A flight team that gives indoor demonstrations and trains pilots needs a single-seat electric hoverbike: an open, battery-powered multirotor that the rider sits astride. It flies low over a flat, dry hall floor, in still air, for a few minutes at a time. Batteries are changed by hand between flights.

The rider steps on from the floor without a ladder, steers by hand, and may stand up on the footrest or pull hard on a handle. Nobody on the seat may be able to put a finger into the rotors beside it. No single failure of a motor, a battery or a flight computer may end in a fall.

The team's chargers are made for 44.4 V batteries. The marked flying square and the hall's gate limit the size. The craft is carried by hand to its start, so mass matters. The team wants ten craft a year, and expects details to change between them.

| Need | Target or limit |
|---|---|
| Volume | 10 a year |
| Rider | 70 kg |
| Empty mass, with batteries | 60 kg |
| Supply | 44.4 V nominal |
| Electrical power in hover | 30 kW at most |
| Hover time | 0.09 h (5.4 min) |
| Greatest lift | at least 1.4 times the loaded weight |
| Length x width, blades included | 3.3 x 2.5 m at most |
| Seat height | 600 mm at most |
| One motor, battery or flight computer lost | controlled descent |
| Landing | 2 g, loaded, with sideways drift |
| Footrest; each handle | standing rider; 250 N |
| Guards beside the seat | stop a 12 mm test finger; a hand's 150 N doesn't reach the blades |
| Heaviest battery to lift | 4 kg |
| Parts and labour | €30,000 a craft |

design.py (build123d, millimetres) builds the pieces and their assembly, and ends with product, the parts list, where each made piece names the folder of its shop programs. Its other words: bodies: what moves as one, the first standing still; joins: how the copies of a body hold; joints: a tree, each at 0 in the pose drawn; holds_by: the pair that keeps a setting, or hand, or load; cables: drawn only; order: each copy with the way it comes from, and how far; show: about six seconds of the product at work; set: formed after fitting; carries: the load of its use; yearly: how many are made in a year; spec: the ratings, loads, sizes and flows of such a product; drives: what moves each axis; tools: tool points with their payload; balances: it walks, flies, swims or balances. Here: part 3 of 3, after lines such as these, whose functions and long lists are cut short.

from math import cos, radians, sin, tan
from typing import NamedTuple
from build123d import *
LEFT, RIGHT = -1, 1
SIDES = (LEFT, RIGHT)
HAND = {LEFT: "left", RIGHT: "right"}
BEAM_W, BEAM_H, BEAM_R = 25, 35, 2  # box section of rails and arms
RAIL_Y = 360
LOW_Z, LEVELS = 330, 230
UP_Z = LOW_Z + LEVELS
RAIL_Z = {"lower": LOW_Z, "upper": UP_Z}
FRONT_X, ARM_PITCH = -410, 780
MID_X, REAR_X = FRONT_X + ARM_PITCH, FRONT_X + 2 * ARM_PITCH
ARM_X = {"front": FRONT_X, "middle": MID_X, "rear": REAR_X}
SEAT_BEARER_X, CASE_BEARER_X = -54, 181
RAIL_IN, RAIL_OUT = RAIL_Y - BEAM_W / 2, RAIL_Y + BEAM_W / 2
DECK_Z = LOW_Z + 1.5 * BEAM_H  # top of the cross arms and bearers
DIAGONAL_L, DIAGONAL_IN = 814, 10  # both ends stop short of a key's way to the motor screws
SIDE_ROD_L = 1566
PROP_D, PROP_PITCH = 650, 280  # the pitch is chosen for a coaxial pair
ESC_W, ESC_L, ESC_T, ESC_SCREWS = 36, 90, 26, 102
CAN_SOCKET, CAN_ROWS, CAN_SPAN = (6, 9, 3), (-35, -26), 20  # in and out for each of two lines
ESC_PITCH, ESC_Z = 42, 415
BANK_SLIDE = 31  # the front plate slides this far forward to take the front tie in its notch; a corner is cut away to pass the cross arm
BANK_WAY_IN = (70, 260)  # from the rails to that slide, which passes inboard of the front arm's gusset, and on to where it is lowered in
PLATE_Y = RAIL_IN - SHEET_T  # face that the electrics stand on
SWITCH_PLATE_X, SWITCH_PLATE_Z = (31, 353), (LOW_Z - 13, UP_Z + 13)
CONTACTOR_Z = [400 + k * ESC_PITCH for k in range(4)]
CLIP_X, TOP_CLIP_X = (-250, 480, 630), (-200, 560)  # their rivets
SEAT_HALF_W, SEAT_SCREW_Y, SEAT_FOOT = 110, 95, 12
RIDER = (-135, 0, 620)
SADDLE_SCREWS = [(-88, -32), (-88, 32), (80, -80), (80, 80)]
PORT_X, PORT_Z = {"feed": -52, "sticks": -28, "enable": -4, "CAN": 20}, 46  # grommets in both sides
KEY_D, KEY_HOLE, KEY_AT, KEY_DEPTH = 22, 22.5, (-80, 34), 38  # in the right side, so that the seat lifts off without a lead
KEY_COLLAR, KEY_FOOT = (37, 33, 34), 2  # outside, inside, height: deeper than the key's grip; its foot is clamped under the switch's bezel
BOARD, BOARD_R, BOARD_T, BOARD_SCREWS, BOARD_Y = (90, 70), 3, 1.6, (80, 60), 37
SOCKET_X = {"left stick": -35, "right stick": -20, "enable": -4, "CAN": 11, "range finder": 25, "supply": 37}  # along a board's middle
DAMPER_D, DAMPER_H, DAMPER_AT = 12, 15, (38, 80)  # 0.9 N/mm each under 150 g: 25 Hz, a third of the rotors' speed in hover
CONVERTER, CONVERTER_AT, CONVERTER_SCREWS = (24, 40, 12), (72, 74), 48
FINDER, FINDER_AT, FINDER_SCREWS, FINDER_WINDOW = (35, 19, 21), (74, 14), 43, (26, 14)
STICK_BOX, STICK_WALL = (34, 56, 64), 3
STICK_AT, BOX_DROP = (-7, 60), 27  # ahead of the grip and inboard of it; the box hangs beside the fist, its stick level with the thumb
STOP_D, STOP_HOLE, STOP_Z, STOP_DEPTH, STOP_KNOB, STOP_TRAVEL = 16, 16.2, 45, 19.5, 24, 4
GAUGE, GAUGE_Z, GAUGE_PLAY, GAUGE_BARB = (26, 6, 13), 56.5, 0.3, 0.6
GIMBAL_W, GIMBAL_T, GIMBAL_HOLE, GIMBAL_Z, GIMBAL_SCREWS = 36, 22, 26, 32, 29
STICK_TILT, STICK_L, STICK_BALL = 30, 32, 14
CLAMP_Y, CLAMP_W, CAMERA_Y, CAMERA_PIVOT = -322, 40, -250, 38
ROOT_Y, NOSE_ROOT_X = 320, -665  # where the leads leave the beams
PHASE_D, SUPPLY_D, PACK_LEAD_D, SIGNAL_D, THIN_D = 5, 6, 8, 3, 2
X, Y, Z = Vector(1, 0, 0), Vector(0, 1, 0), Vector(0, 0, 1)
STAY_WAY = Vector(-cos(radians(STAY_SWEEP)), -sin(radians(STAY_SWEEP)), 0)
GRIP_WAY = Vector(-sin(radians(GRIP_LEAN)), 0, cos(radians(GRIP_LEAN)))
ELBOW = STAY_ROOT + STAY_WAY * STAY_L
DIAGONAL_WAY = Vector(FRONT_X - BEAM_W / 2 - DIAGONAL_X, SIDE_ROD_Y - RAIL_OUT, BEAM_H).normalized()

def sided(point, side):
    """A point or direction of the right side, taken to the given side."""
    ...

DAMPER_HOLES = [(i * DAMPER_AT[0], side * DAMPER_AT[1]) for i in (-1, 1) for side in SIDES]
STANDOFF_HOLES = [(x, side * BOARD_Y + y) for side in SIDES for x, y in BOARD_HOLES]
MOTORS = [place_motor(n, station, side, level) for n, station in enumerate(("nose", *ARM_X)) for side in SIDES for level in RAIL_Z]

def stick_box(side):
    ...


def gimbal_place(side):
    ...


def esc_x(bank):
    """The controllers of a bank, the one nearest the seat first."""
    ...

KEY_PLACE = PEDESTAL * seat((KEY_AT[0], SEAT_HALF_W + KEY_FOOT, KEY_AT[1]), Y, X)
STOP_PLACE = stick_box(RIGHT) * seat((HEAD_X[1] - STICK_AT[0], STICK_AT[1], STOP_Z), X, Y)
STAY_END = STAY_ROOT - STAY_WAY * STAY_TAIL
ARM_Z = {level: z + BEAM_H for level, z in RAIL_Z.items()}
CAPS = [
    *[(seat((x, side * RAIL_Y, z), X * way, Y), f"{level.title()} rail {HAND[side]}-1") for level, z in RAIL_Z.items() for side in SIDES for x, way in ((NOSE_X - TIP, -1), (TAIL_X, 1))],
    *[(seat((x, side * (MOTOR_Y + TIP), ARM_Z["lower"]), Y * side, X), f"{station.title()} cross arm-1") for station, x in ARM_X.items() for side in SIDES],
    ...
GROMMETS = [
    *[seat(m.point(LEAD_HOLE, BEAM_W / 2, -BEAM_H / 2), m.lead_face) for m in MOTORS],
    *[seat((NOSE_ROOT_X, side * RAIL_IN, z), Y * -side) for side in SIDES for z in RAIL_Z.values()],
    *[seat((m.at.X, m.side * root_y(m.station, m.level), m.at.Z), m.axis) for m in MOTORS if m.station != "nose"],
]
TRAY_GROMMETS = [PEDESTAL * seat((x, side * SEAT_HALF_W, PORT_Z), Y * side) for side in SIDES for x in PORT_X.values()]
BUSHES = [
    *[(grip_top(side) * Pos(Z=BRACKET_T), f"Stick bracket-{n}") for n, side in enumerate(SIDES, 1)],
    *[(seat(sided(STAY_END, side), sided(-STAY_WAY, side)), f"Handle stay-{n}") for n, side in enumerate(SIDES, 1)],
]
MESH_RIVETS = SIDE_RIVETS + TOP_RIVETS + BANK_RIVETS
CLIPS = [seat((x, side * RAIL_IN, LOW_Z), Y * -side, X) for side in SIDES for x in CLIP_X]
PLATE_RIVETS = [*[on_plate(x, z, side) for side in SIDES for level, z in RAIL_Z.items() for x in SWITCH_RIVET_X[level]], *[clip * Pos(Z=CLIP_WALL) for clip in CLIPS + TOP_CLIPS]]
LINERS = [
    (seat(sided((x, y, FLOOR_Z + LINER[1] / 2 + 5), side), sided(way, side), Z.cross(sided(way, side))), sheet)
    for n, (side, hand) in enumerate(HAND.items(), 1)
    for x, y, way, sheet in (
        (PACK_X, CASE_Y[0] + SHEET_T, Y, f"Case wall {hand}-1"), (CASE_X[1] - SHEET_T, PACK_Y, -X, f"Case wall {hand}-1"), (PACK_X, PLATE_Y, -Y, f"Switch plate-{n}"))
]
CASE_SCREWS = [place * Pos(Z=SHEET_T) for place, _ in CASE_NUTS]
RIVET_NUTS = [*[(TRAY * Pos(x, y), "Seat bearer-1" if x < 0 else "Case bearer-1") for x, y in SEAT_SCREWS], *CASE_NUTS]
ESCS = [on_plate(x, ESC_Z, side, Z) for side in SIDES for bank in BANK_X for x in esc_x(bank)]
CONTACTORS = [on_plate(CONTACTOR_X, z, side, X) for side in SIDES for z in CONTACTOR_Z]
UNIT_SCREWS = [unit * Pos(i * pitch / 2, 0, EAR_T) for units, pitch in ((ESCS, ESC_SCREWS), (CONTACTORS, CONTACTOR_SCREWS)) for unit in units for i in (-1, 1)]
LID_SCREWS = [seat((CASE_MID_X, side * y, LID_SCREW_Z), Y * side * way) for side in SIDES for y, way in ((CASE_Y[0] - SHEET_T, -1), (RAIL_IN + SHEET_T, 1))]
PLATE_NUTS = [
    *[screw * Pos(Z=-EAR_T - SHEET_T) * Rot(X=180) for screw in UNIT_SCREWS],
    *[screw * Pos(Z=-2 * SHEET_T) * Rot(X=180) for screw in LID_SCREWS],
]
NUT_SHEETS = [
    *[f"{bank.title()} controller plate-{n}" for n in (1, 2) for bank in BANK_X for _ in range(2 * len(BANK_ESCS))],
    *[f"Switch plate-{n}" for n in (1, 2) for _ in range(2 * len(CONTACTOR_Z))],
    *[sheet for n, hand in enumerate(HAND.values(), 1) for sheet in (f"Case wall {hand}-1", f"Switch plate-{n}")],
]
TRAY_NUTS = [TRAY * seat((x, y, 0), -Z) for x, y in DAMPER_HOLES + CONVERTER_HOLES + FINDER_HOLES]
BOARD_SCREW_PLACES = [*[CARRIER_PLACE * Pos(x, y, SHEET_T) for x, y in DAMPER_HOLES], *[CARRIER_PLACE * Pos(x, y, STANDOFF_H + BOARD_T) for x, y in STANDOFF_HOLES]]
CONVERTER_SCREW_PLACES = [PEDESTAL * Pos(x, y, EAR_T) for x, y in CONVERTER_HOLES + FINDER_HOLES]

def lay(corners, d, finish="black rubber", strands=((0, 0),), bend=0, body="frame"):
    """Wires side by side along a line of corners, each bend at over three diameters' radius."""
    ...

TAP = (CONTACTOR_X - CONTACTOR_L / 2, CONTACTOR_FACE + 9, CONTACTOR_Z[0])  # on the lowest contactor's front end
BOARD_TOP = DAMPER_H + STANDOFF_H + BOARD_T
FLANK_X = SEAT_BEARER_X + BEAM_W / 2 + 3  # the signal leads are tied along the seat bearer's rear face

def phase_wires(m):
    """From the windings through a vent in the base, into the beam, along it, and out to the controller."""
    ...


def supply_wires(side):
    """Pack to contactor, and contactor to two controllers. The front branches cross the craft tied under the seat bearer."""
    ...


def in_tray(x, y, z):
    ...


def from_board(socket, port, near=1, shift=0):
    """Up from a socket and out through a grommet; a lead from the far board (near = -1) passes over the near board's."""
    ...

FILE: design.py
def can_leads(side):
    """One line for each board, which lies in its middle: forward to its own front bank; aft to its own rear bank, across, and forward along the other side."""
    face, (own, guest), bus_y = PLATE_Y - ESC_T - CAN_SOCKET[2], [ESC_Z + row for row in CAN_ROWS], RAIL_IN - 37
    sockets = {bank: [x + i * way * CAN_SPAN / 2 for x in esc_x(bank) for i in (-1, 1)] for bank, way in (("front", -1), ("rear", 1))}
    (front, *_), (rear, *_, last) = sockets.values()
    plug = lambda x, z, y=1: [(x, y * (face - 16), z), (x, y * face, z)]
    loops = [[*plug(a, z)[::-1], *plug(b, z)] for row in sockets.values() for a, b in zip(row[1::2], row[2::2]) for z in (own, guest)]
    flank, under, rail = DECK_Z - BEAM_H + 5, DECK_Z - BEAM_H - 2, (RAIL_IN - 4, LOW_Z + 7)
    case_x, rear_x, arm_z = CASE_BEARER_X - BEAM_W / 2 - 3, REAR_X - BEAM_W / 2 - 3, ARM_Z["lower"]
    return [
        *loops,
        [*from_board("CAN", "CAN", shift=-1.7), (FLANK_X, 190, flank), (FLANK_X, bus_y - 30, flank), (FLANK_X + 12, bus_y, under), (CLIP_X[0] + 65, bus_y, under),
         (CLIP_X[0] + 35, bus_y, LOW_Z), (front + 35, bus_y, LOW_Z), *plug(front, own)],
        [*from_board("CAN", "CAN", shift=1.7), (case_x, 160, flank), (case_x, bus_y - 55, flank), (case_x, bus_y - 45, LOW_Z), (case_x + 150, bus_y, LOW_Z), (rear - 35, bus_y, LOW_Z), *plug(rear, own)],
        [*plug(last, own)[::-1], (rear_x, face - 45, arm_z + 4 * side), (rear_x, 45 - face, arm_z + 4 * side), *plug(last, guest, -1)],
        [*plug(rear, guest)[::-1], (rear - 27, face - 16, guest), (rear - 45, rail[0], arm_z), (rear - 60, *rail),
         (front + 60, *rail), (front + 45, rail[0], arm_z), (front + 27, face - 16, guest), *plug(front, guest)],
    ]


def enable_leads(side):
    """From each board to the side's lowest contactor, and looped on."""
    routes = []
    for near in (1, -1):
        y, z, first = TAP[1] - 4 * near, ARM_Z["lower"] - 4 - 2 * near, CONTACTOR_Z[0] - 10
        routes.append([*from_board("enable", "enable", near, 1.7 * side), (FLANK_X, 175, z), (FLANK_X, y, z), (TAP[0] - 30, y, first), (TAP[0], y, first)])
        routes += [[(TAP[0], y, a + 10), (TAP[0] - 12, y, a + 10), (TAP[0] - 12, y, b - 10), (TAP[0], y, b - 10)] for a, b in zip(CONTACTOR_Z, CONTACTOR_Z[1:])]
    return routes


def in_stick_box(x, y, z):
    return (stick_box(RIGHT) * Pos(x, y, z)).position


def stick_leads(side):
    """From each board along the seat bearer, forward under the upper rail, and in at the stay's open end. They are sleeved inside the handle."""
    z, y, rise_x, hung, lead_z = ARM_Z["lower"] + 5, RAIL_IN - 7, SWITCH_PLATE_X[0] - 10, UP_Z - 32, BOX_DROP + 4
    way = [
        (FLANK_X, y, z), (rise_x, y, DECK_Z + 30), (rise_x, y, hung), (TOP_CLIP_X[0] + 100, RAIL_Y, hung), (FRONT_X + 80, RAIL_Y, hung),
        (FRONT_X + 28, ROOT_Y + 15, hung), (FRONT_X + 24, ROOT_Y - 15, UP_Z + 15), STAY_END - STAY_WAY * 16, ELBOW,
        in_stick_box(-STICK_AT[0], STICK_AT[1], lead_z), in_stick_box(-STICK_AT[0], GIMBAL_W / 2, lead_z)]
    return [[*from_board(f"{HAND[side]} stick", "sticks", near), (FLANK_X, 160, z - 2 * near), *[Vector(p) + Vector(-1.2, 1.2, -1.2) * near for p in way]] for near in (1, -1)]


def board_supply_leads(side):
    """Contactor's tap > a pole of the key > converter > board, and the range finder's lead. The key is on the right, so these aren't mirrored."""
    (key_x, key_z), key_y, feed_x, z = KEY_AT, SEAT_HALF_W + KEY_FOOT - KEY_DEPTH, PORT_X["feed"], DECK_Z - 5
    (x, y), low, high = (CONVERTER_AT[0], side * (CONVERTER_AT[1] - 14)), CONVERTER[2] / 2, PORT_Z - 3
    outside = [sided(p, side) for p in (TAP, (TAP[0] - 30, *TAP[1:]), (FLANK_X, TAP[1], z), (FLANK_X, 150, z), in_tray(feed_x, SEAT_HALF_W + 12, 5), in_tray(feed_x, SEAT_HALF_W + 12, PORT_Z))]
    pole = key_x + 4 * side
    inside = [(feed_x, key_y - 24, PORT_Z), (pole, key_y - 24, key_z + 4)] if side == RIGHT else [(feed_x, -key_y, PORT_Z), (pole, -key_y + 30, key_z + 4)]
    return [
        [*outside, *[in_tray(*p) for p in (*inside, (pole, key_y, key_z + 4))]],
        *[[in_tray(*p) for p in route] for route in (
            [(pole, key_y, key_z - 4), (pole, key_y - 32, key_z - 4), (pole + 10, side * 30 - 15, low), (0, y, low), (x - CONVERTER[0] / 2, y, low)],
            [(x, y, CONVERTER[2]), (x, y, high), (SOCKET_X["supply"], side * BOARD_Y, high), (SOCKET_X["supply"], side * BOARD_Y, BOARD_TOP)],
            [(FINDER_AT[0], side * FINDER_AT[1], FINDER[2]), (FINDER_AT[0], side * FINDER_AT[1], high), (SOCKET_X["range finder"], side * BOARD_Y, high), (SOCKET_X["range finder"], side * BOARD_Y, BOARD_TOP)])],
    ]


def signal_wires(side):
    mirrored = [[sided(p, side) for p in route] for route in (*can_leads(side), *enable_leads(side), *stick_leads(side))]
    wires = [wire for route in (*mirrored, *board_supply_leads(side)) for wire in lay(route, SIGNAL_D)]
    # inside a stick box, cores run on from the gimbal's plugs to the gauge, and to both poles of the stop button
    back, loop, grip_x, z = STICK_BOX[0] / 2 - STICK_WALL - GIMBAL_T, 2.5 - STICK_BOX[0] / 2, -STICK_AT[0], BOX_DROP + 9
    tails = [[(back, 0, GAUGE_Z - 13), (loop, 0, GAUGE_Z - 13), (loop, 0, GAUGE_Z), (STICK_BOX[0] / 2 - GAUGE[2], 0, GAUGE_Z)]]
    if side == RIGHT:
        tails += [[(x, GIMBAL_W / 2, z), (x, STICK_AT[1] - 12, z), (x, STICK_AT[1] - 6, STOP_Z - 4.5)] for x in (grip_x - 1, grip_x + 2)]
    return wires + [wire for route in tails for wire in lay([sided(in_stick_box(*p), side) for p in route], THIN_D)]


# ================================================================ joins and order of assembly
def copies(name, count, first=1):
    return [f"{name}-{n}" for n in range(first, first + count)]


def put(names, way, travel):
    return {"put": [names] if isinstance(names, str) else list(names), "from": [round(v, 4) for v in Vector(way).normalized()], "travel": travel}


def way_of(place):
    return place.z_axis.direction


def fit(name, places, travel, first=1, via=()):
    """Steps that put small parts in along their own axes, all that share a direction at once; `via` leads on outward."""
    by_way = {}
    for copy, place in zip(copies(name, len(places), first), places):
        by_way.setdefault(tuple(round(v, 4) + 0.0 for v in way_of(place)), []).append(copy)
    if via:
        return [{"put": names, "path": [[v * travel for v in way], *[list(move) for move in via]]} for way, names in by_way.items()]
    return [put(names, way, travel) for way, names in by_way.items()]


def propeller_name(m):
    return f"{'Anticlockwise' if m.spin == 1 else 'Clockwise'} propeller-{[o for o in MOTORS if o.spin == m.spin].index(m) + 1}"


def rotor_body(n, m):
    singles = [f"{name}-{n}" for name in ("Motor bell", "Flux ring", "Magnet set", "Motor shaft", "Bearing spacer", "Retainer", "Retainer screw", "Clamp plate")]
    return [*singles, propeller_name(m), *copies("Bearing inner ring", 2, 2 * n - 1), *copies("Propeller screw", 4, 4 * n - 3)]


def motor_joins(n):
    return [
        [f"Stator-{n}", f"Motor base-{n}", "glue"], [f"Motor shaft-{n}", f"Motor bell-{n}", "press"],
        [f"Flux ring-{n}", f"Motor bell-{n}", "glue"], [f"Magnet set-{n}", f"Flux ring-{n}", "glue"],
        *[[f"Bearing outer ring-{k}", f"Motor base-{n}", "press"] for k in (2 * n - 1, 2 * n)],
    ]


def motor_steps(n, m):
    """Each bearing is pressed by its outer ring; the bell, balanced by drilling its rim, then slides in.

    The motor is run up on the bench and its leads are marked for its sense before it gets its propeller.
    On the craft, a spanner reaches the propeller's screws from the side.
    """
    up, down, bearing = m.axis, -m.axis, lambda k: [f"Bearing outer ring-{k}", f"Bearing inner ring-{k}"]
    bell = [{"put": [f"Motor bell-{n}"]}, put(f"Motor shaft-{n}", up, 50), put(f"Flux ring-{n}", down, 40), put(f"Magnet set-{n}", down, 40)]
    return [
        {"group": f"bell {n}", "steps": bell},
        {"group": f"motor {n}", "steps": [
            {"put": [f"Motor base-{n}"]}, put(bearing(2 * n - 1), down, 20), put(f"Bearing spacer-{n}", up, 35), put(bearing(2 * n), up, 15),
            put(f"Stator-{n}", up, 40), put(f"@bell {n}", up, 45), put(f"Retainer-{n}", down, 12), put(f"Retainer screw-{n}", down, 20), put(propeller_name(m), up, 30), put(f"Clamp plate-{n}", up, 15),
            put(copies("Propeller screw", 4, 4 * n - 3), up, 25)]},
        {"put": [f"@motor {n}"], "path": [list(up * 8), list(m.inboard * -PROP_D * 0.6)]},
        put(copies("Motor screw", 4, 4 * n - 3), down, 45),
    ]


def welds(side):
    """TIG fillet welds of one side, filler 5356, left as welded; the beads aren't drawn"""
    hand, n = HAND[side], SIDES.index(side) + 1
    lower, upper, stay = f"Lower rail {hand}-1", f"Upper rail {hand}-1", f"Handle stay-{n}"
    front, middle, rear = [f"{station.title()} arm {hand}-1" for station in ARM_X]
    pairs = [
        *[(beam, lower) for beam in ("Front cross arm-1", "Middle cross arm-1", "Rear cross arm-1", "Seat bearer-1", "Case bearer-1")],
        *[(f"Front post-{n}", other) for other in (lower, upper, "Front tie-1")],
        (f"Short post-{n}", "Middle cross arm-1"), (f"Short post-{n}", upper), (f"Short post-{n + 2}", "Rear cross arm-1"), (f"Short post-{n + 2}", upper),
        *[(arm, upper) for arm in (front, middle, rear)], (f"Arm gusset-{n}", upper), (f"Arm gusset-{n}", front),
        (f"Inner post-{n}", "Middle cross arm-1"), (f"Inner post-{n}", middle), (f"Tail brace-{n}", "Rear cross arm-1"), (f"Tail brace-{n}", rear),
        *[(strut, other) for strut in copies("Strut", 2, 2 * n - 1) for other in (lower, f"Skid-{n}")], (f"Skid-{n}", lower), *[(bar, f"Skid-{n}") for bar in copies("Foot bar", 2)],
        (stay, front), (f"Grip-{n}", stay), (f"Stick bracket-{n}", f"Grip-{n}"), (f"Case wall {hand}-1", f"Case floor-{n}"),
    ]
    return [[a, b, "weld"] for a, b in pairs]


def rod_joins():
    joins = [[f"Nose rod-{k}", f"{level.title()} rail {HAND[side]}-1", "glue"] for k, level in enumerate(RAIL_Z, 1) for side in SIDES]
    for k, (side, level) in enumerate(((side, level) for side in SIDES for level in RAIL_Z), 1):
        arms = [f"{station.title()} cross arm-1" if level == "lower" else f"{station.title()} arm {HAND[side]}-1" for station in ARM_X]
        joins += [[f"Side rod-{k}", arm, "glue"] for arm in arms]
        joins += [[f"Diagonal rod-{k}", beam, "glue"] for beam in (arms[0], f"{level.title()} rail {HAND[side]}-1")]
    return joins


def frame_steps():
    both = lambda name: [f"{name} {hand}-1" for hand in HAND.values()]
    return [
        {"put": ["Foot bar-1"]}, put("Skid-1", -Y, 60), put("Foot bar-2", Y, 60), put("Skid-2", Y, 60), put(copies("Strut", 4), Z, 320), put(both("Lower rail"), Z, 50),
        put(["Front cross arm-1", "Middle cross arm-1", "Rear cross arm-1", "Seat bearer-1", "Case bearer-1"], Z, 50),
        put([*copies("Front post", 2), *copies("Short post", 4), *copies("Inner post", 2), *copies("Tail brace", 2)], Z, 250),
        put("Front tie-1", -X, 500), put(both("Upper rail"), Z, 80), put([*both("Front arm"), *both("Middle arm"), *both("Rear arm")], Z, 60),
        *[put(f"Arm gusset-{n}", Y * -side - Z, 60) for n, side in enumerate(SIDES, 1)],
        *[put(f"Handle stay-{n}", sided(STAY_WAY, side), 60) for n, side in enumerate(SIDES, 1)], put(copies("Grip", 2), GRIP_WAY, 60), put(copies("Stick bracket", 2), GRIP_WAY, 30),
    ]


def nut_steps(sheet):
    """A sheet's nuts are pressed in on the bench."""
    return [put(f"Plate nut-{n}", way_of(place), 10) for n, (place, owner) in enumerate(zip(PLATE_NUTS, NUT_SHEETS), 1) if owner == sheet]


def side_steps(side):
    """Plates and mesh of one side."""
    n, inward, outward, steps = SIDES.index(side) + 1, Y * -side, Y * side, []
    for plate in ("Front controller plate", "Rear controller plate", "Switch plate"):
        group = f"{plate.lower()} {n}"
        clear = [inward * BANK_WAY_IN[0], X * BANK_SLIDE, inward * BANK_WAY_IN[1]] if plate.startswith("Front") else [inward * 10]  # of gusset, front tie, arm and handle
        steps += [{"group": group, "steps": [{"put": [f"{plate}-{n}"]}, *nut_steps(f"{plate}-{n}")]}, {"put": [f"@{group}"], "path": [list(move) for move in (*clear, Z * 450)]}]
    return [
        *steps,
        put([f"Front mesh-{n}", f"Rear mesh-{n}"], outward, 450), put(f"Top mesh-{n}", Z, 60),
    ]


def case_steps(side):
    n, wall = SIDES.index(side) + 1, f"Case wall {HAND[side]}-1"
    return [
        {"group": f"case {n}", "steps": [{"put": [f"Case floor-{n}"]}, put(wall, Z, 30), *nut_steps(wall), {"put": [f"Key rib-{n}"], "path": [list(X * -10), list(Z * 250)]}]},
        {"put": [f"@case {n}"], "path": [list(Z * 32), list(X * -32), list(Y * -side * 10), list(Z * 400)]},
    ]


def stick_steps(side):
    n, aft = SIDES.index(side) + 1, way_of(gimbal_place(side))
    screws = copies("Stick screw", 8, 8 * n - 7)
    stop = [put(["Stop switch-1", "Stop knob-1"], aft, 40), {"put": ["Stop nut-1"], "path": [list(aft * -20), list(GRIP_WAY * -40)]}] if side == RIGHT else []
    box = [
        {"put": [f"Stick housing {HAND[side]}-1"]}, *stop, put(f"Gauge-{n}", aft, 20), put([f"Gimbal-{n}", f"Thumb stick-{n}"], -aft, 70), put(screws[:4], aft, 15),
        put(f"Stick cover-{n}", -aft, 15), put(screws[4:], -aft, 15)]
    return [{"group": f"stick box {n}", "steps": box}, put(f"@stick box {n}", GRIP_WAY, 40), put(copies("Bracket screw", 2, 2 * n - 1), -GRIP_WAY, 18)]

ORDER = [
    *frame_steps(),
    *fit("Grommet", GROMMETS, 15), *fit("Lead bush", [place for place, _ in BUSHES], 15), *fit("Rivet nut", [place for place, _ in RIVET_NUTS], 15),
    *[step for n, (place, _) in enumerate(CAPS, 1) for step in fit("End cap", [place], 15, n)],
    *[step for side in SIDES for step in side_steps(side)],
    *fit("Loom clip", CLIPS, 20),
    *[{"put": copies("Loom clip", len(TOP_CLIP_X), len(CLIPS) + 1 + n * len(TOP_CLIP_X)), "path": [list(Z * -10), list(Y * -side * 60), list(Z * 300)]} for n, side in enumerate(SIDES)],
    *fit("Plate rivet", PLATE_RIVETS, 15), *fit("Mesh rivet", MESH_RIVETS, 15),
    *[step for side in SIDES for step in case_steps(side)], *fit("Case screw", CASE_SCREWS, 15), *fit("Pack liner", [place for place, _ in LINERS], 20, via=[Z * 250]),
    *[step for n, m in enumerate(MOTORS, 1) for step in motor_steps(n, m)],
    put(copies("Nose rod", 2), -Y, 760), put(copies("Diagonal rod", 2), sided(DIAGONAL_WAY, LEFT), 860), put(copies("Diagonal rod", 2, 3), DIAGONAL_WAY, 860), put(copies("Side rod", 4), X, 1600),
    *fit("Speed controller", ESCS, 40), *fit("Contactor", CONTACTORS, 40), *fit("Plate screw", UNIT_SCREWS, 60, via=[Z * 450]),
    {"group": "carrier", "steps": [{"put": ["Board carrier-1"]}, put(copies("Standoff", len(STANDOFF_HOLES)), -Z, 15)]},
    {"group": "tray", "steps": [
        {"put": ["Avionics tray-1"]}, *fit("Tray nut", TRAY_NUTS, 10), *fit("Grommet", TRAY_GROMMETS, 15, len(GROMMETS) + 1),
        put("Key collar-1", Y, 50), put(["Key switch-1", "Arming key-1"], Y, 75), put("Panel nut-1", -Y, 45),
        put([*copies("Damper", len(DAMPER_HOLES)), *copies("Converter", 2), *copies("Range finder", 2)], Z, 70), put(copies("Converter screw", len(CONVERTER_SCREW_PLACES)), Z, 70),
        put("@carrier", Z, 70), put(copies("Flight board", 2), Z, 70), put(copies("Board screw", len(BOARD_SCREW_PLACES)), Z, 70)]},
    put("@tray", Z, 250),
    {"group": "seat", "steps": [{"put": ["Pedestal-1"]}, put("Saddle-1", Z, 20), put(copies("Saddle screw", 4), -Z, 20)]},
    put("@seat", Z, 250), put(copies("Pedestal screw", 4), Z, 20),
    *[step for side in SIDES for step in stick_steps(side)], put([f"Elbow pad {hand}-1" for hand in HAND.values()], Z, 50),
    *[put([f"Battery pack-{k}", f"Battery pack-{k + 4}"], Z, 250) for k in range(1, 5)], put(copies("Pack pad", 2), Z, 30), put(copies("Case lid", 2), Z, 50),
    *fit("Lid screw", LID_SCREWS, 12), put(copies("Pack plug", 8), -X, 20),
    put("Camera clamp-1", Z, 40), put("Camera-1", Z, 25), put("Thumb screw-1", Y, 20),
]


def made(name, material, finish):
    return {name: {"folder": name.lower().replace(" ", "_"), "material": material, "finish": finish}}


def thread(d, pitch, start, end, male=False):
    return {"male": male, "d": d, "pitch": pitch, "from": list(start), "to": list(end)}


def spinning(turns):
    return {m.name: 360 * turns * m.spin for m in MOTORS}


TUBES = [
    *[f"{name} {hand}" for name in ("Lower rail", "Upper rail", "Front arm", "Middle arm", "Rear arm") for hand in HAND.values()],
    "Front cross arm", "Middle cross arm", "Rear cross arm", "Seat bearer", "Case bearer", "Front tie", "Front post", "Short post", "Inner post", "Tail brace", "Arm gusset",
    "Skid", "Strut", "Foot bar", "Handle stay", "Grip",
]
MADE = [
    *[made(name, "aluminium 6061-T6", "aluminium") for name in (*TUBES, "Motor base", "Motor bell", "Bearing spacer", "Retainer", "Key rib")],
    *[made(name, "aluminium 5052-H32", "aluminium") for name in ("Stick bracket", "Stick cover", "Clamp plate", "Avionics tray", "Board carrier", "Pedestal")],
    *[made(name, "aluminium 5052-H32", "#e4e6e8 paint") for name in ("Case wall left", "Case wall right", "Case floor", "Case lid")],
    *[made(name, "aluminium 5052-H32", "black paint") for name in ("Front mesh", "Rear mesh", "Top mesh", "Front controller plate", "Rear controller plate", "Switch plate")],
    *[made(name, "PA12", "black plastic") for name in ("Elbow pad left", "Elbow pad right", "Loom clip", "Key collar", "Stick housing left", "Stick housing right")],
    *[made(name, "foam", "black foam") for name in ("Pack pad", "Pack liner")],
    made("Motor shaft", "alloy steel 42CrMo4", "steel"), made("Flux ring", "mild steel S235", "black paint"), made("Flight board", "FR4", "green plastic"),
]
MOTOR_NAME = "frameless brushless outrunner motor 73 x 18, 24 slots and 28 magnets, 150 rpm/V, 44.4 V, 55 A and 2000 W rated, 85 A for a minute"
CONTROLLER_NAME = "brushless speed controller 12S 80 A (120 A peak) with fan, current limit, telemetry, and two isolated CAN ports with terminating switches"
CONTACTOR_NAME = "solid-state battery contactor 60 V 200 A with pre-charge, two outputs fused at 80 A, a tap fused at 1 A, and two isolated enable inputs"
PACK_NAME = "lithium-polymer battery pack 12S 44.4 V 10 Ah 30C in a hard ABS case with a strap, with balancing and charge protection board and thermistor"
GIMBAL_NAME = "two-axis Hall thumb joystick 5 V with two separate channels, spring centred"
KEY_NAME = "22 mm key switch, two poles, two positions with detent, 60 V 1 A"
STOP_NAME = "16 mm emergency stop button, latching, two normally closed poles, 30 V 1 A"

product = {
    "name": "Sixteen-rotor manned hoverbike",
    "yearly": 10,
    "pieces": {
        **{name: piece for entry in MADE for name, piece in entry.items()},
        "Stator": {"bought": MOTOR_NAME, "material": "copper", "finish": "copper", "grams": 320},
        "Magnet set": {"bought": MOTOR_NAME, "material": "steel", "finish": "nickel", "grams": 76},
        "Bearing outer ring": {"bought": "BEARING 6900"},
        "Bearing inner ring": {"bought": "BEARING 6900"},
        "Anticlockwise propeller": {"bought": f"carbon propeller {PROP_D} x {PROP_PITCH} CCW, bore 10", "material": "carbon fibre", "finish": "#2c2e30 plastic", "grams": 82},
        "Clockwise propeller": {"bought": f"carbon propeller {PROP_D} x {PROP_PITCH} CW, bore 10", "material": "carbon fibre", "finish": "#2c2e30 plastic", "grams": 82},
        "Speed controller": {"bought": CONTROLLER_NAME, "material": "aluminium", "finish": "black paint", "grams": 130},
        "Contactor": {"bought": CONTACTOR_NAME, "material": "aluminium", "finish": "black paint", "grams": 140},
        "Converter": {"bought": "isolated DC-DC converter 60 V to 5 V 3 A", "material": "aluminium", "finish": "black paint", "grams": 28},
        "Range finder": {"bought": "lidar range finder 0.1 to 12 m, 5 V 0.4 W, serial output, IP65", "material": "ABS", "finish": "black plastic", "grams": 14},
        "Gauge": {"bought": "five-lamp LED battery gauge with sounder, 5 V 0.2 W, two inputs, snap-in", "material": "ABS", "finish": "dark green plastic", "grams": 3},
        "Battery pack": {"bought": PACK_NAME, "material": "ABS", "finish": "black plastic", "grams": 2750},
        "Pack plug": {"bought": "keyed anti-spark battery plug, 8 mm contacts, 180 A", "material": "PA6", "finish": "black plastic", "grams": 22},
        "Gimbal": {"bought": GIMBAL_NAME, "material": "PA6", "finish": "black plastic", "grams": 32},
        "Thumb stick": {"bought": GIMBAL_NAME, "material": "aluminium", "finish": "aluminium", "grams": 5},
        "Key switch": {"bought": KEY_NAME, "finish": "black plastic", "grams": 35, "threads": [thread(KEY_D, 1.5, (0, 0, 0), (0, 0, -16), male=True)]},
        "Arming key": {"bought": KEY_NAME, "material": "brass", "finish": "nickel", "grams": 14},
        "Stop switch": {"bought": STOP_NAME, "finish": "yellow plastic", "grams": 10, "threads": [thread(STOP_D, 1, (0, 0, 0), (0, 0, -10), male=True)]},
        "Stop knob": {"bought": STOP_NAME, "finish": "red plastic", "grams": 4},
        "Panel nut": {"bought": "panel nut M22 x 1.5", "material": "PA6", "finish": "black plastic", "grams": 2, "threads": [thread(KEY_D, 1.5, (0, 0, 0), (0, 0, 5))]},
        "Stop nut": {"bought": "panel nut M16 x 1", "material": "PA6", "finish": "black plastic", "grams": 1, "threads": [thread(STOP_D, 1, (0, 0, 0), (0, 0, 4))]},
        "Damper": {"bought": "silicone gel anti-vibration bobbin 12 x 15, 0.9 N/mm, M3 stud and M3 bush", "finish": "black rubber", "grams": 3,
                   "threads": [thread(3, 0.5, (0, 0, 0), (0, 0, -4), male=True), thread(3, 0.5, (0, 0, DAMPER_H), (0, 0, DAMPER_H - 5.5))]},
        "Saddle": {"bought": "solo saddle, padded vinyl on a moulded shell with four M6 nuts", "finish": "black plastic", "grams": 750, "threads": [thread(6, 1, (x, y, 0), (x, y, 14)) for x, y in SADDLE_SCREWS]},
        "Camera": {"bought": "action camera with its own cell", "finish": "dark grey plastic", "grams": 90},
        "Camera clamp": {"bought": "spring jaw clamp with pivot arm for an action camera", "material": "PA6", "finish": "black plastic", "grams": 85,
                         "threads": [thread(5, 0.8, (0, CAMERA_Y - CLAMP_Y - 2, CAMERA_PIVOT), (0, CAMERA_Y - CLAMP_Y - 8, CAMERA_PIVOT))]},
        "Thumb screw": {"bought": "thumb screw M5x16", "material": "steel", "finish": "black plastic", "grams": 7, "threads": [thread(5, 0.8, (0, 0, 0), (0, 0, -16), male=True)]},
        **{name: {"bought": f"pultruded carbon tube 6 x 4, {length:g} long", "material": "carbon fibre", "finish": "black plastic", "grams": round(0.024 * length)}
           for name, length in (("Nose rod", 2 * RAIL_OUT), ("Diagonal rod", DIAGONAL_L), ("Side rod", SIDE_ROD_L))},
        "End cap": {"bought": "ribbed tube end plug 35 x 25", "material": "LDPE", "finish": "black plastic", "grams": 4},
        "Grommet": {"bought": "rubber grommet 16 x 13 for 2 mm", "material": "rubber EPDM", "finish": "black rubber"},
        "Lead bush": {"bought": "ribbed cable bush 14 x 12", "material": "LDPE", "finish": "black plastic", "grams": 1},
        "Mesh rivet": {"bought": "blind rivet 4x8, large flange", "material": "aluminium", "finish": "aluminium", "set": True},
        "Plate rivet": {"bought": "blind rivet ISO 15977 4x8", "material": "aluminium", "finish": "aluminium", "set": True},
        "Rivet nut": {"bought": "blind rivet nut M5, flush head", "material": "steel", "finish": "zinc steel", "set": True, "threads": [thread(5, 0.8, (0, 0, -4), (0, 0, -10))]},
        "Plate nut": {"bought": "CLINCH M4"},
        "Tray nut": {"bought": "CLINCH M3"},
        "Standoff": {"bought": "STANDOFF M3x8"},
        # Every machine screw goes in with medium thread locker, which isn't listed as a join
        "Motor screw": {"bought": "ISO4762 M4x8"},
        "Propeller screw": {"bought": "ISO4017 M4x20"},
        "Retainer screw": {"bought": "ISO7380 M5x10"},
        "Plate screw": {"bought": "ISO7380 M4x8"},
        "Lid screw": {"bought": "ISO7380 M4x6"},
        "Case screw": {"bought": "ISO7380 M5x12"},
        "Board screw": {"bought": "ISO7380 M3x6"},
        "Converter screw": {"bought": "ISO7380 M3x8"},
        "Pedestal screw": {"bought": "ISO7380 M5x16"},
        "Saddle screw": {"bought": "ISO7380 M6x12"},
        "Stick screw": {"bought": "TAPPING 2.9x9.5"},
        "Bracket screw": {"bought": "TAPPING 2.9x13"},
    },
    "bodies": {
        "frame": [],
        **{m.name: rotor_body(n, m) for n, m in enumerate(MOTORS, 1)},
        "left stick": ["Thumb stick-1"], "right stick": ["Thumb stick-2"], "key": ["Arming key-1"], "stop": ["Stop knob-1"],
    },
    "joins": [
        *welds(LEFT), *welds(RIGHT), *rod_joins(),
        *[join for n in range(1, len(MOTORS) + 1) for join in motor_joins(n)],
        *[[f"End cap-{n}", tube, "press"] for n, (_, tube) in enumerate(CAPS, 1)],
        *[[f"Pack plug-{n}", f"Battery pack-{n}", "press"] for n in range(1, 9)],  # held by its sprung contacts, and pulled out by hand
        *[[f"Lead bush-{n}", owner, "press"] for n, (_, owner) in enumerate(BUSHES, 1)],
        *[[f"Elbow pad {hand}-1", f"Front arm {hand}-1", "glue"] for hand in HAND.values()],
        *[[f"Gauge-{n}", f"Stick housing {hand}-1", "snap"] for n, hand in enumerate(HAND.values(), 1)],
        *[[f"Key rib-{n}", f"Case wall {hand}-1", "glue"] for n, hand in enumerate(HAND.values(), 1)],
        *[[f"Pack pad-{n}", f"Case lid-{n}", "glue"] for n in (1, 2)],
        *[[f"Pack liner-{n}", sheet, "glue"] for n, (_, sheet) in enumerate(LINERS, 1)],
        *[[f"Rivet nut-{n}", tube, "crimp"] for n, (_, tube) in enumerate(RIVET_NUTS, 1)],
        *[[f"Plate nut-{n}", sheet, "press"] for n, sheet in enumerate(NUT_SHEETS, 1)],
        *[[nut, "Avionics tray-1", "press"] for nut in copies("Tray nut", len(TRAY_NUTS))],
        *[[standoff, "Board carrier-1", "press"] for standoff in copies("Standoff", len(STANDOFF_HOLES))],
        ["Camera clamp-1", "Rear arm left-1", "clamp"],
    ],
    "joints": [
        *[{"name": m.name, "type": "hinge", "on": "frame", "moves": m.name, "at": list(m.at), "axis": [0, 0, 1]} for m in MOTORS],
        # Left: climb and yaw; right: pitch and roll. The gimbal has two sprung axes and doesn't twist as a ball would
        *[{"name": f"{hand} stick", "type": "ball", "on": "frame", "moves": f"{hand} stick", "at": list((gimbal_place(side) * Pos(Z=-4)).position), "axis": list(way_of(gimbal_place(side))),
           "range": [-STICK_TILT, STICK_TILT], "holds_by": [f"Gimbal-{n}", f"Thumb stick-{n}"]} for n, (side, hand) in enumerate(HAND.items(), 1)],
        {"name": "key", "type": "hinge", "on": "frame", "moves": "key", "at": list(KEY_PLACE.position), "axis": [0, 1, 0], "range": [-90, 0], "holds_by": ["Key switch-1", "Arming key-1"]},
        {"name": "stop", "type": "slide", "on": "frame", "moves": "stop", "at": list(STOP_PLACE.position), "axis": list(-way_of(STOP_PLACE)), "range": [0, STOP_TRAVEL], "holds_by": ["Stop switch-1", "Stop knob-1"]},
    ],
    # Direct drive at 0.064 N m/A: 55 A rated. The controllers limit the current to 85 A whatever the packs' voltage, which gives 5750 rpm.
    # A pair then lifts 277 N with its lower rotor in the upper one's wash, and all eight 1.55 times the weight with rider and wiring.
    # Hover takes 4600 rpm, 3.3 N m and 1830 W a motor.
    "drives": [{"joint": m.name, "by": [f"Stator-{n}", f"Magnet set-{n}"], "rated": 3.5, "peak": 5.3, "speed": 5750 * 6, "brake": False} for n, m in enumerate(MOTORS, 1)],
    # The rider's centre of mass, as he leans on the handles; it balances the packs behind the seat.
    "tools": [{"on": "Saddle-1", "at": list(RIDER), "payload_kg": 70}],
    "balances": True,  # it flies
    "carries": [{"on": ["Saddle-1"], "newtons": 700}],
    # Supply rails:
    #   44.4 V (50.4 V full), eight separate ones: pack (10 Ah, 300 A) > plug > 16 mm2 pair > contactor > two 80 A fuses > two 8 mm2 pairs > two
    #     controllers on opposite sides. 83 A a rail in hover, 170 A at the current limit. A pack's board guards its charging, and never cuts it off in flight.
    #   5 V 3 A, one for each lane: the fused tap ahead of that side's lowest contactor > one pole of the key > converter > flight board; 0.35 A.
    #     With the key off, nothing draws on the packs. Every 5 V core that leaves a board has a resettable fuse of its own.
    #   3.3 V 0.15 A, one for each lane: regulator on the flight board > microcontroller, two inertial sensors, barometer, CAN transceiver. It never leaves the board.
    # Two lanes, left and right, share no supply, sensor, lead or contact, and either flies the craft alone: the controllers follow the left lane while it
    #   reports itself sound, and the right one otherwise. A lost lane, stick or pack, or packs at 20%, sound the gauges and start a slow descent.
    # Each motor: its own 80 A controller (120 A peak) with its fan, three 6 mm2 phase wires inside the beam; sensorless, and braked electrically.
    # Controllers: each lane's CAN runs in one line through all sixteen, 120 ohms switched in at both its ends. They report volts, amps and temperature.
    # Contactors: an enable lead from each lane, looped on from unit to unit; either lane holds them shut.
    # Sticks and gauges: a lead from each lane to each box, through stay and grip. Height: each lane's own range finder and barometer.
    # Stop: in each lane 5 V > one pole of the stop button > enable lead. Stop button or key opens all eight contactors, without software.
    # Phase wires end in keyed three-pole plugs, supply wires in keyed two-pole ones, and signal leads in latched plugs, each of a board's with
    #   another number of ways; these and the cable ties aren't drawn
    "cables": [*[wire for m in MOTORS for wire in phase_wires(m)], *[wire for side in SIDES for wire in supply_wires(side) + signal_wires(side)]],
    "order": ORDER,
    "show": [
        {"move": {"key": -90}, "seconds": 0.5},
        {"move": {**spinning(1), "left stick.tilt": 12}, "seconds": 1},
        {"move": {**spinning(4), "left stick.tilt": STICK_TILT, "right stick.tilt": 20}, "seconds": 1.5, "steady": True},
        {"move": {**spinning(7), "left stick.lean": 20, "right stick.tilt": -20, "right stick.lean": -20}, "seconds": 1.5, "steady": True},
        {"move": {**spinning(10), "left stick.tilt": 0, "left stick.lean": 0, "right stick.tilt": 0, "right stick.lean": 0}, "seconds": 1.5, "steady": True},
    ],
    "spec": {"grams": 60000, "volts": 44.4, "watts": 30000, "run_hours": 0.09},
}
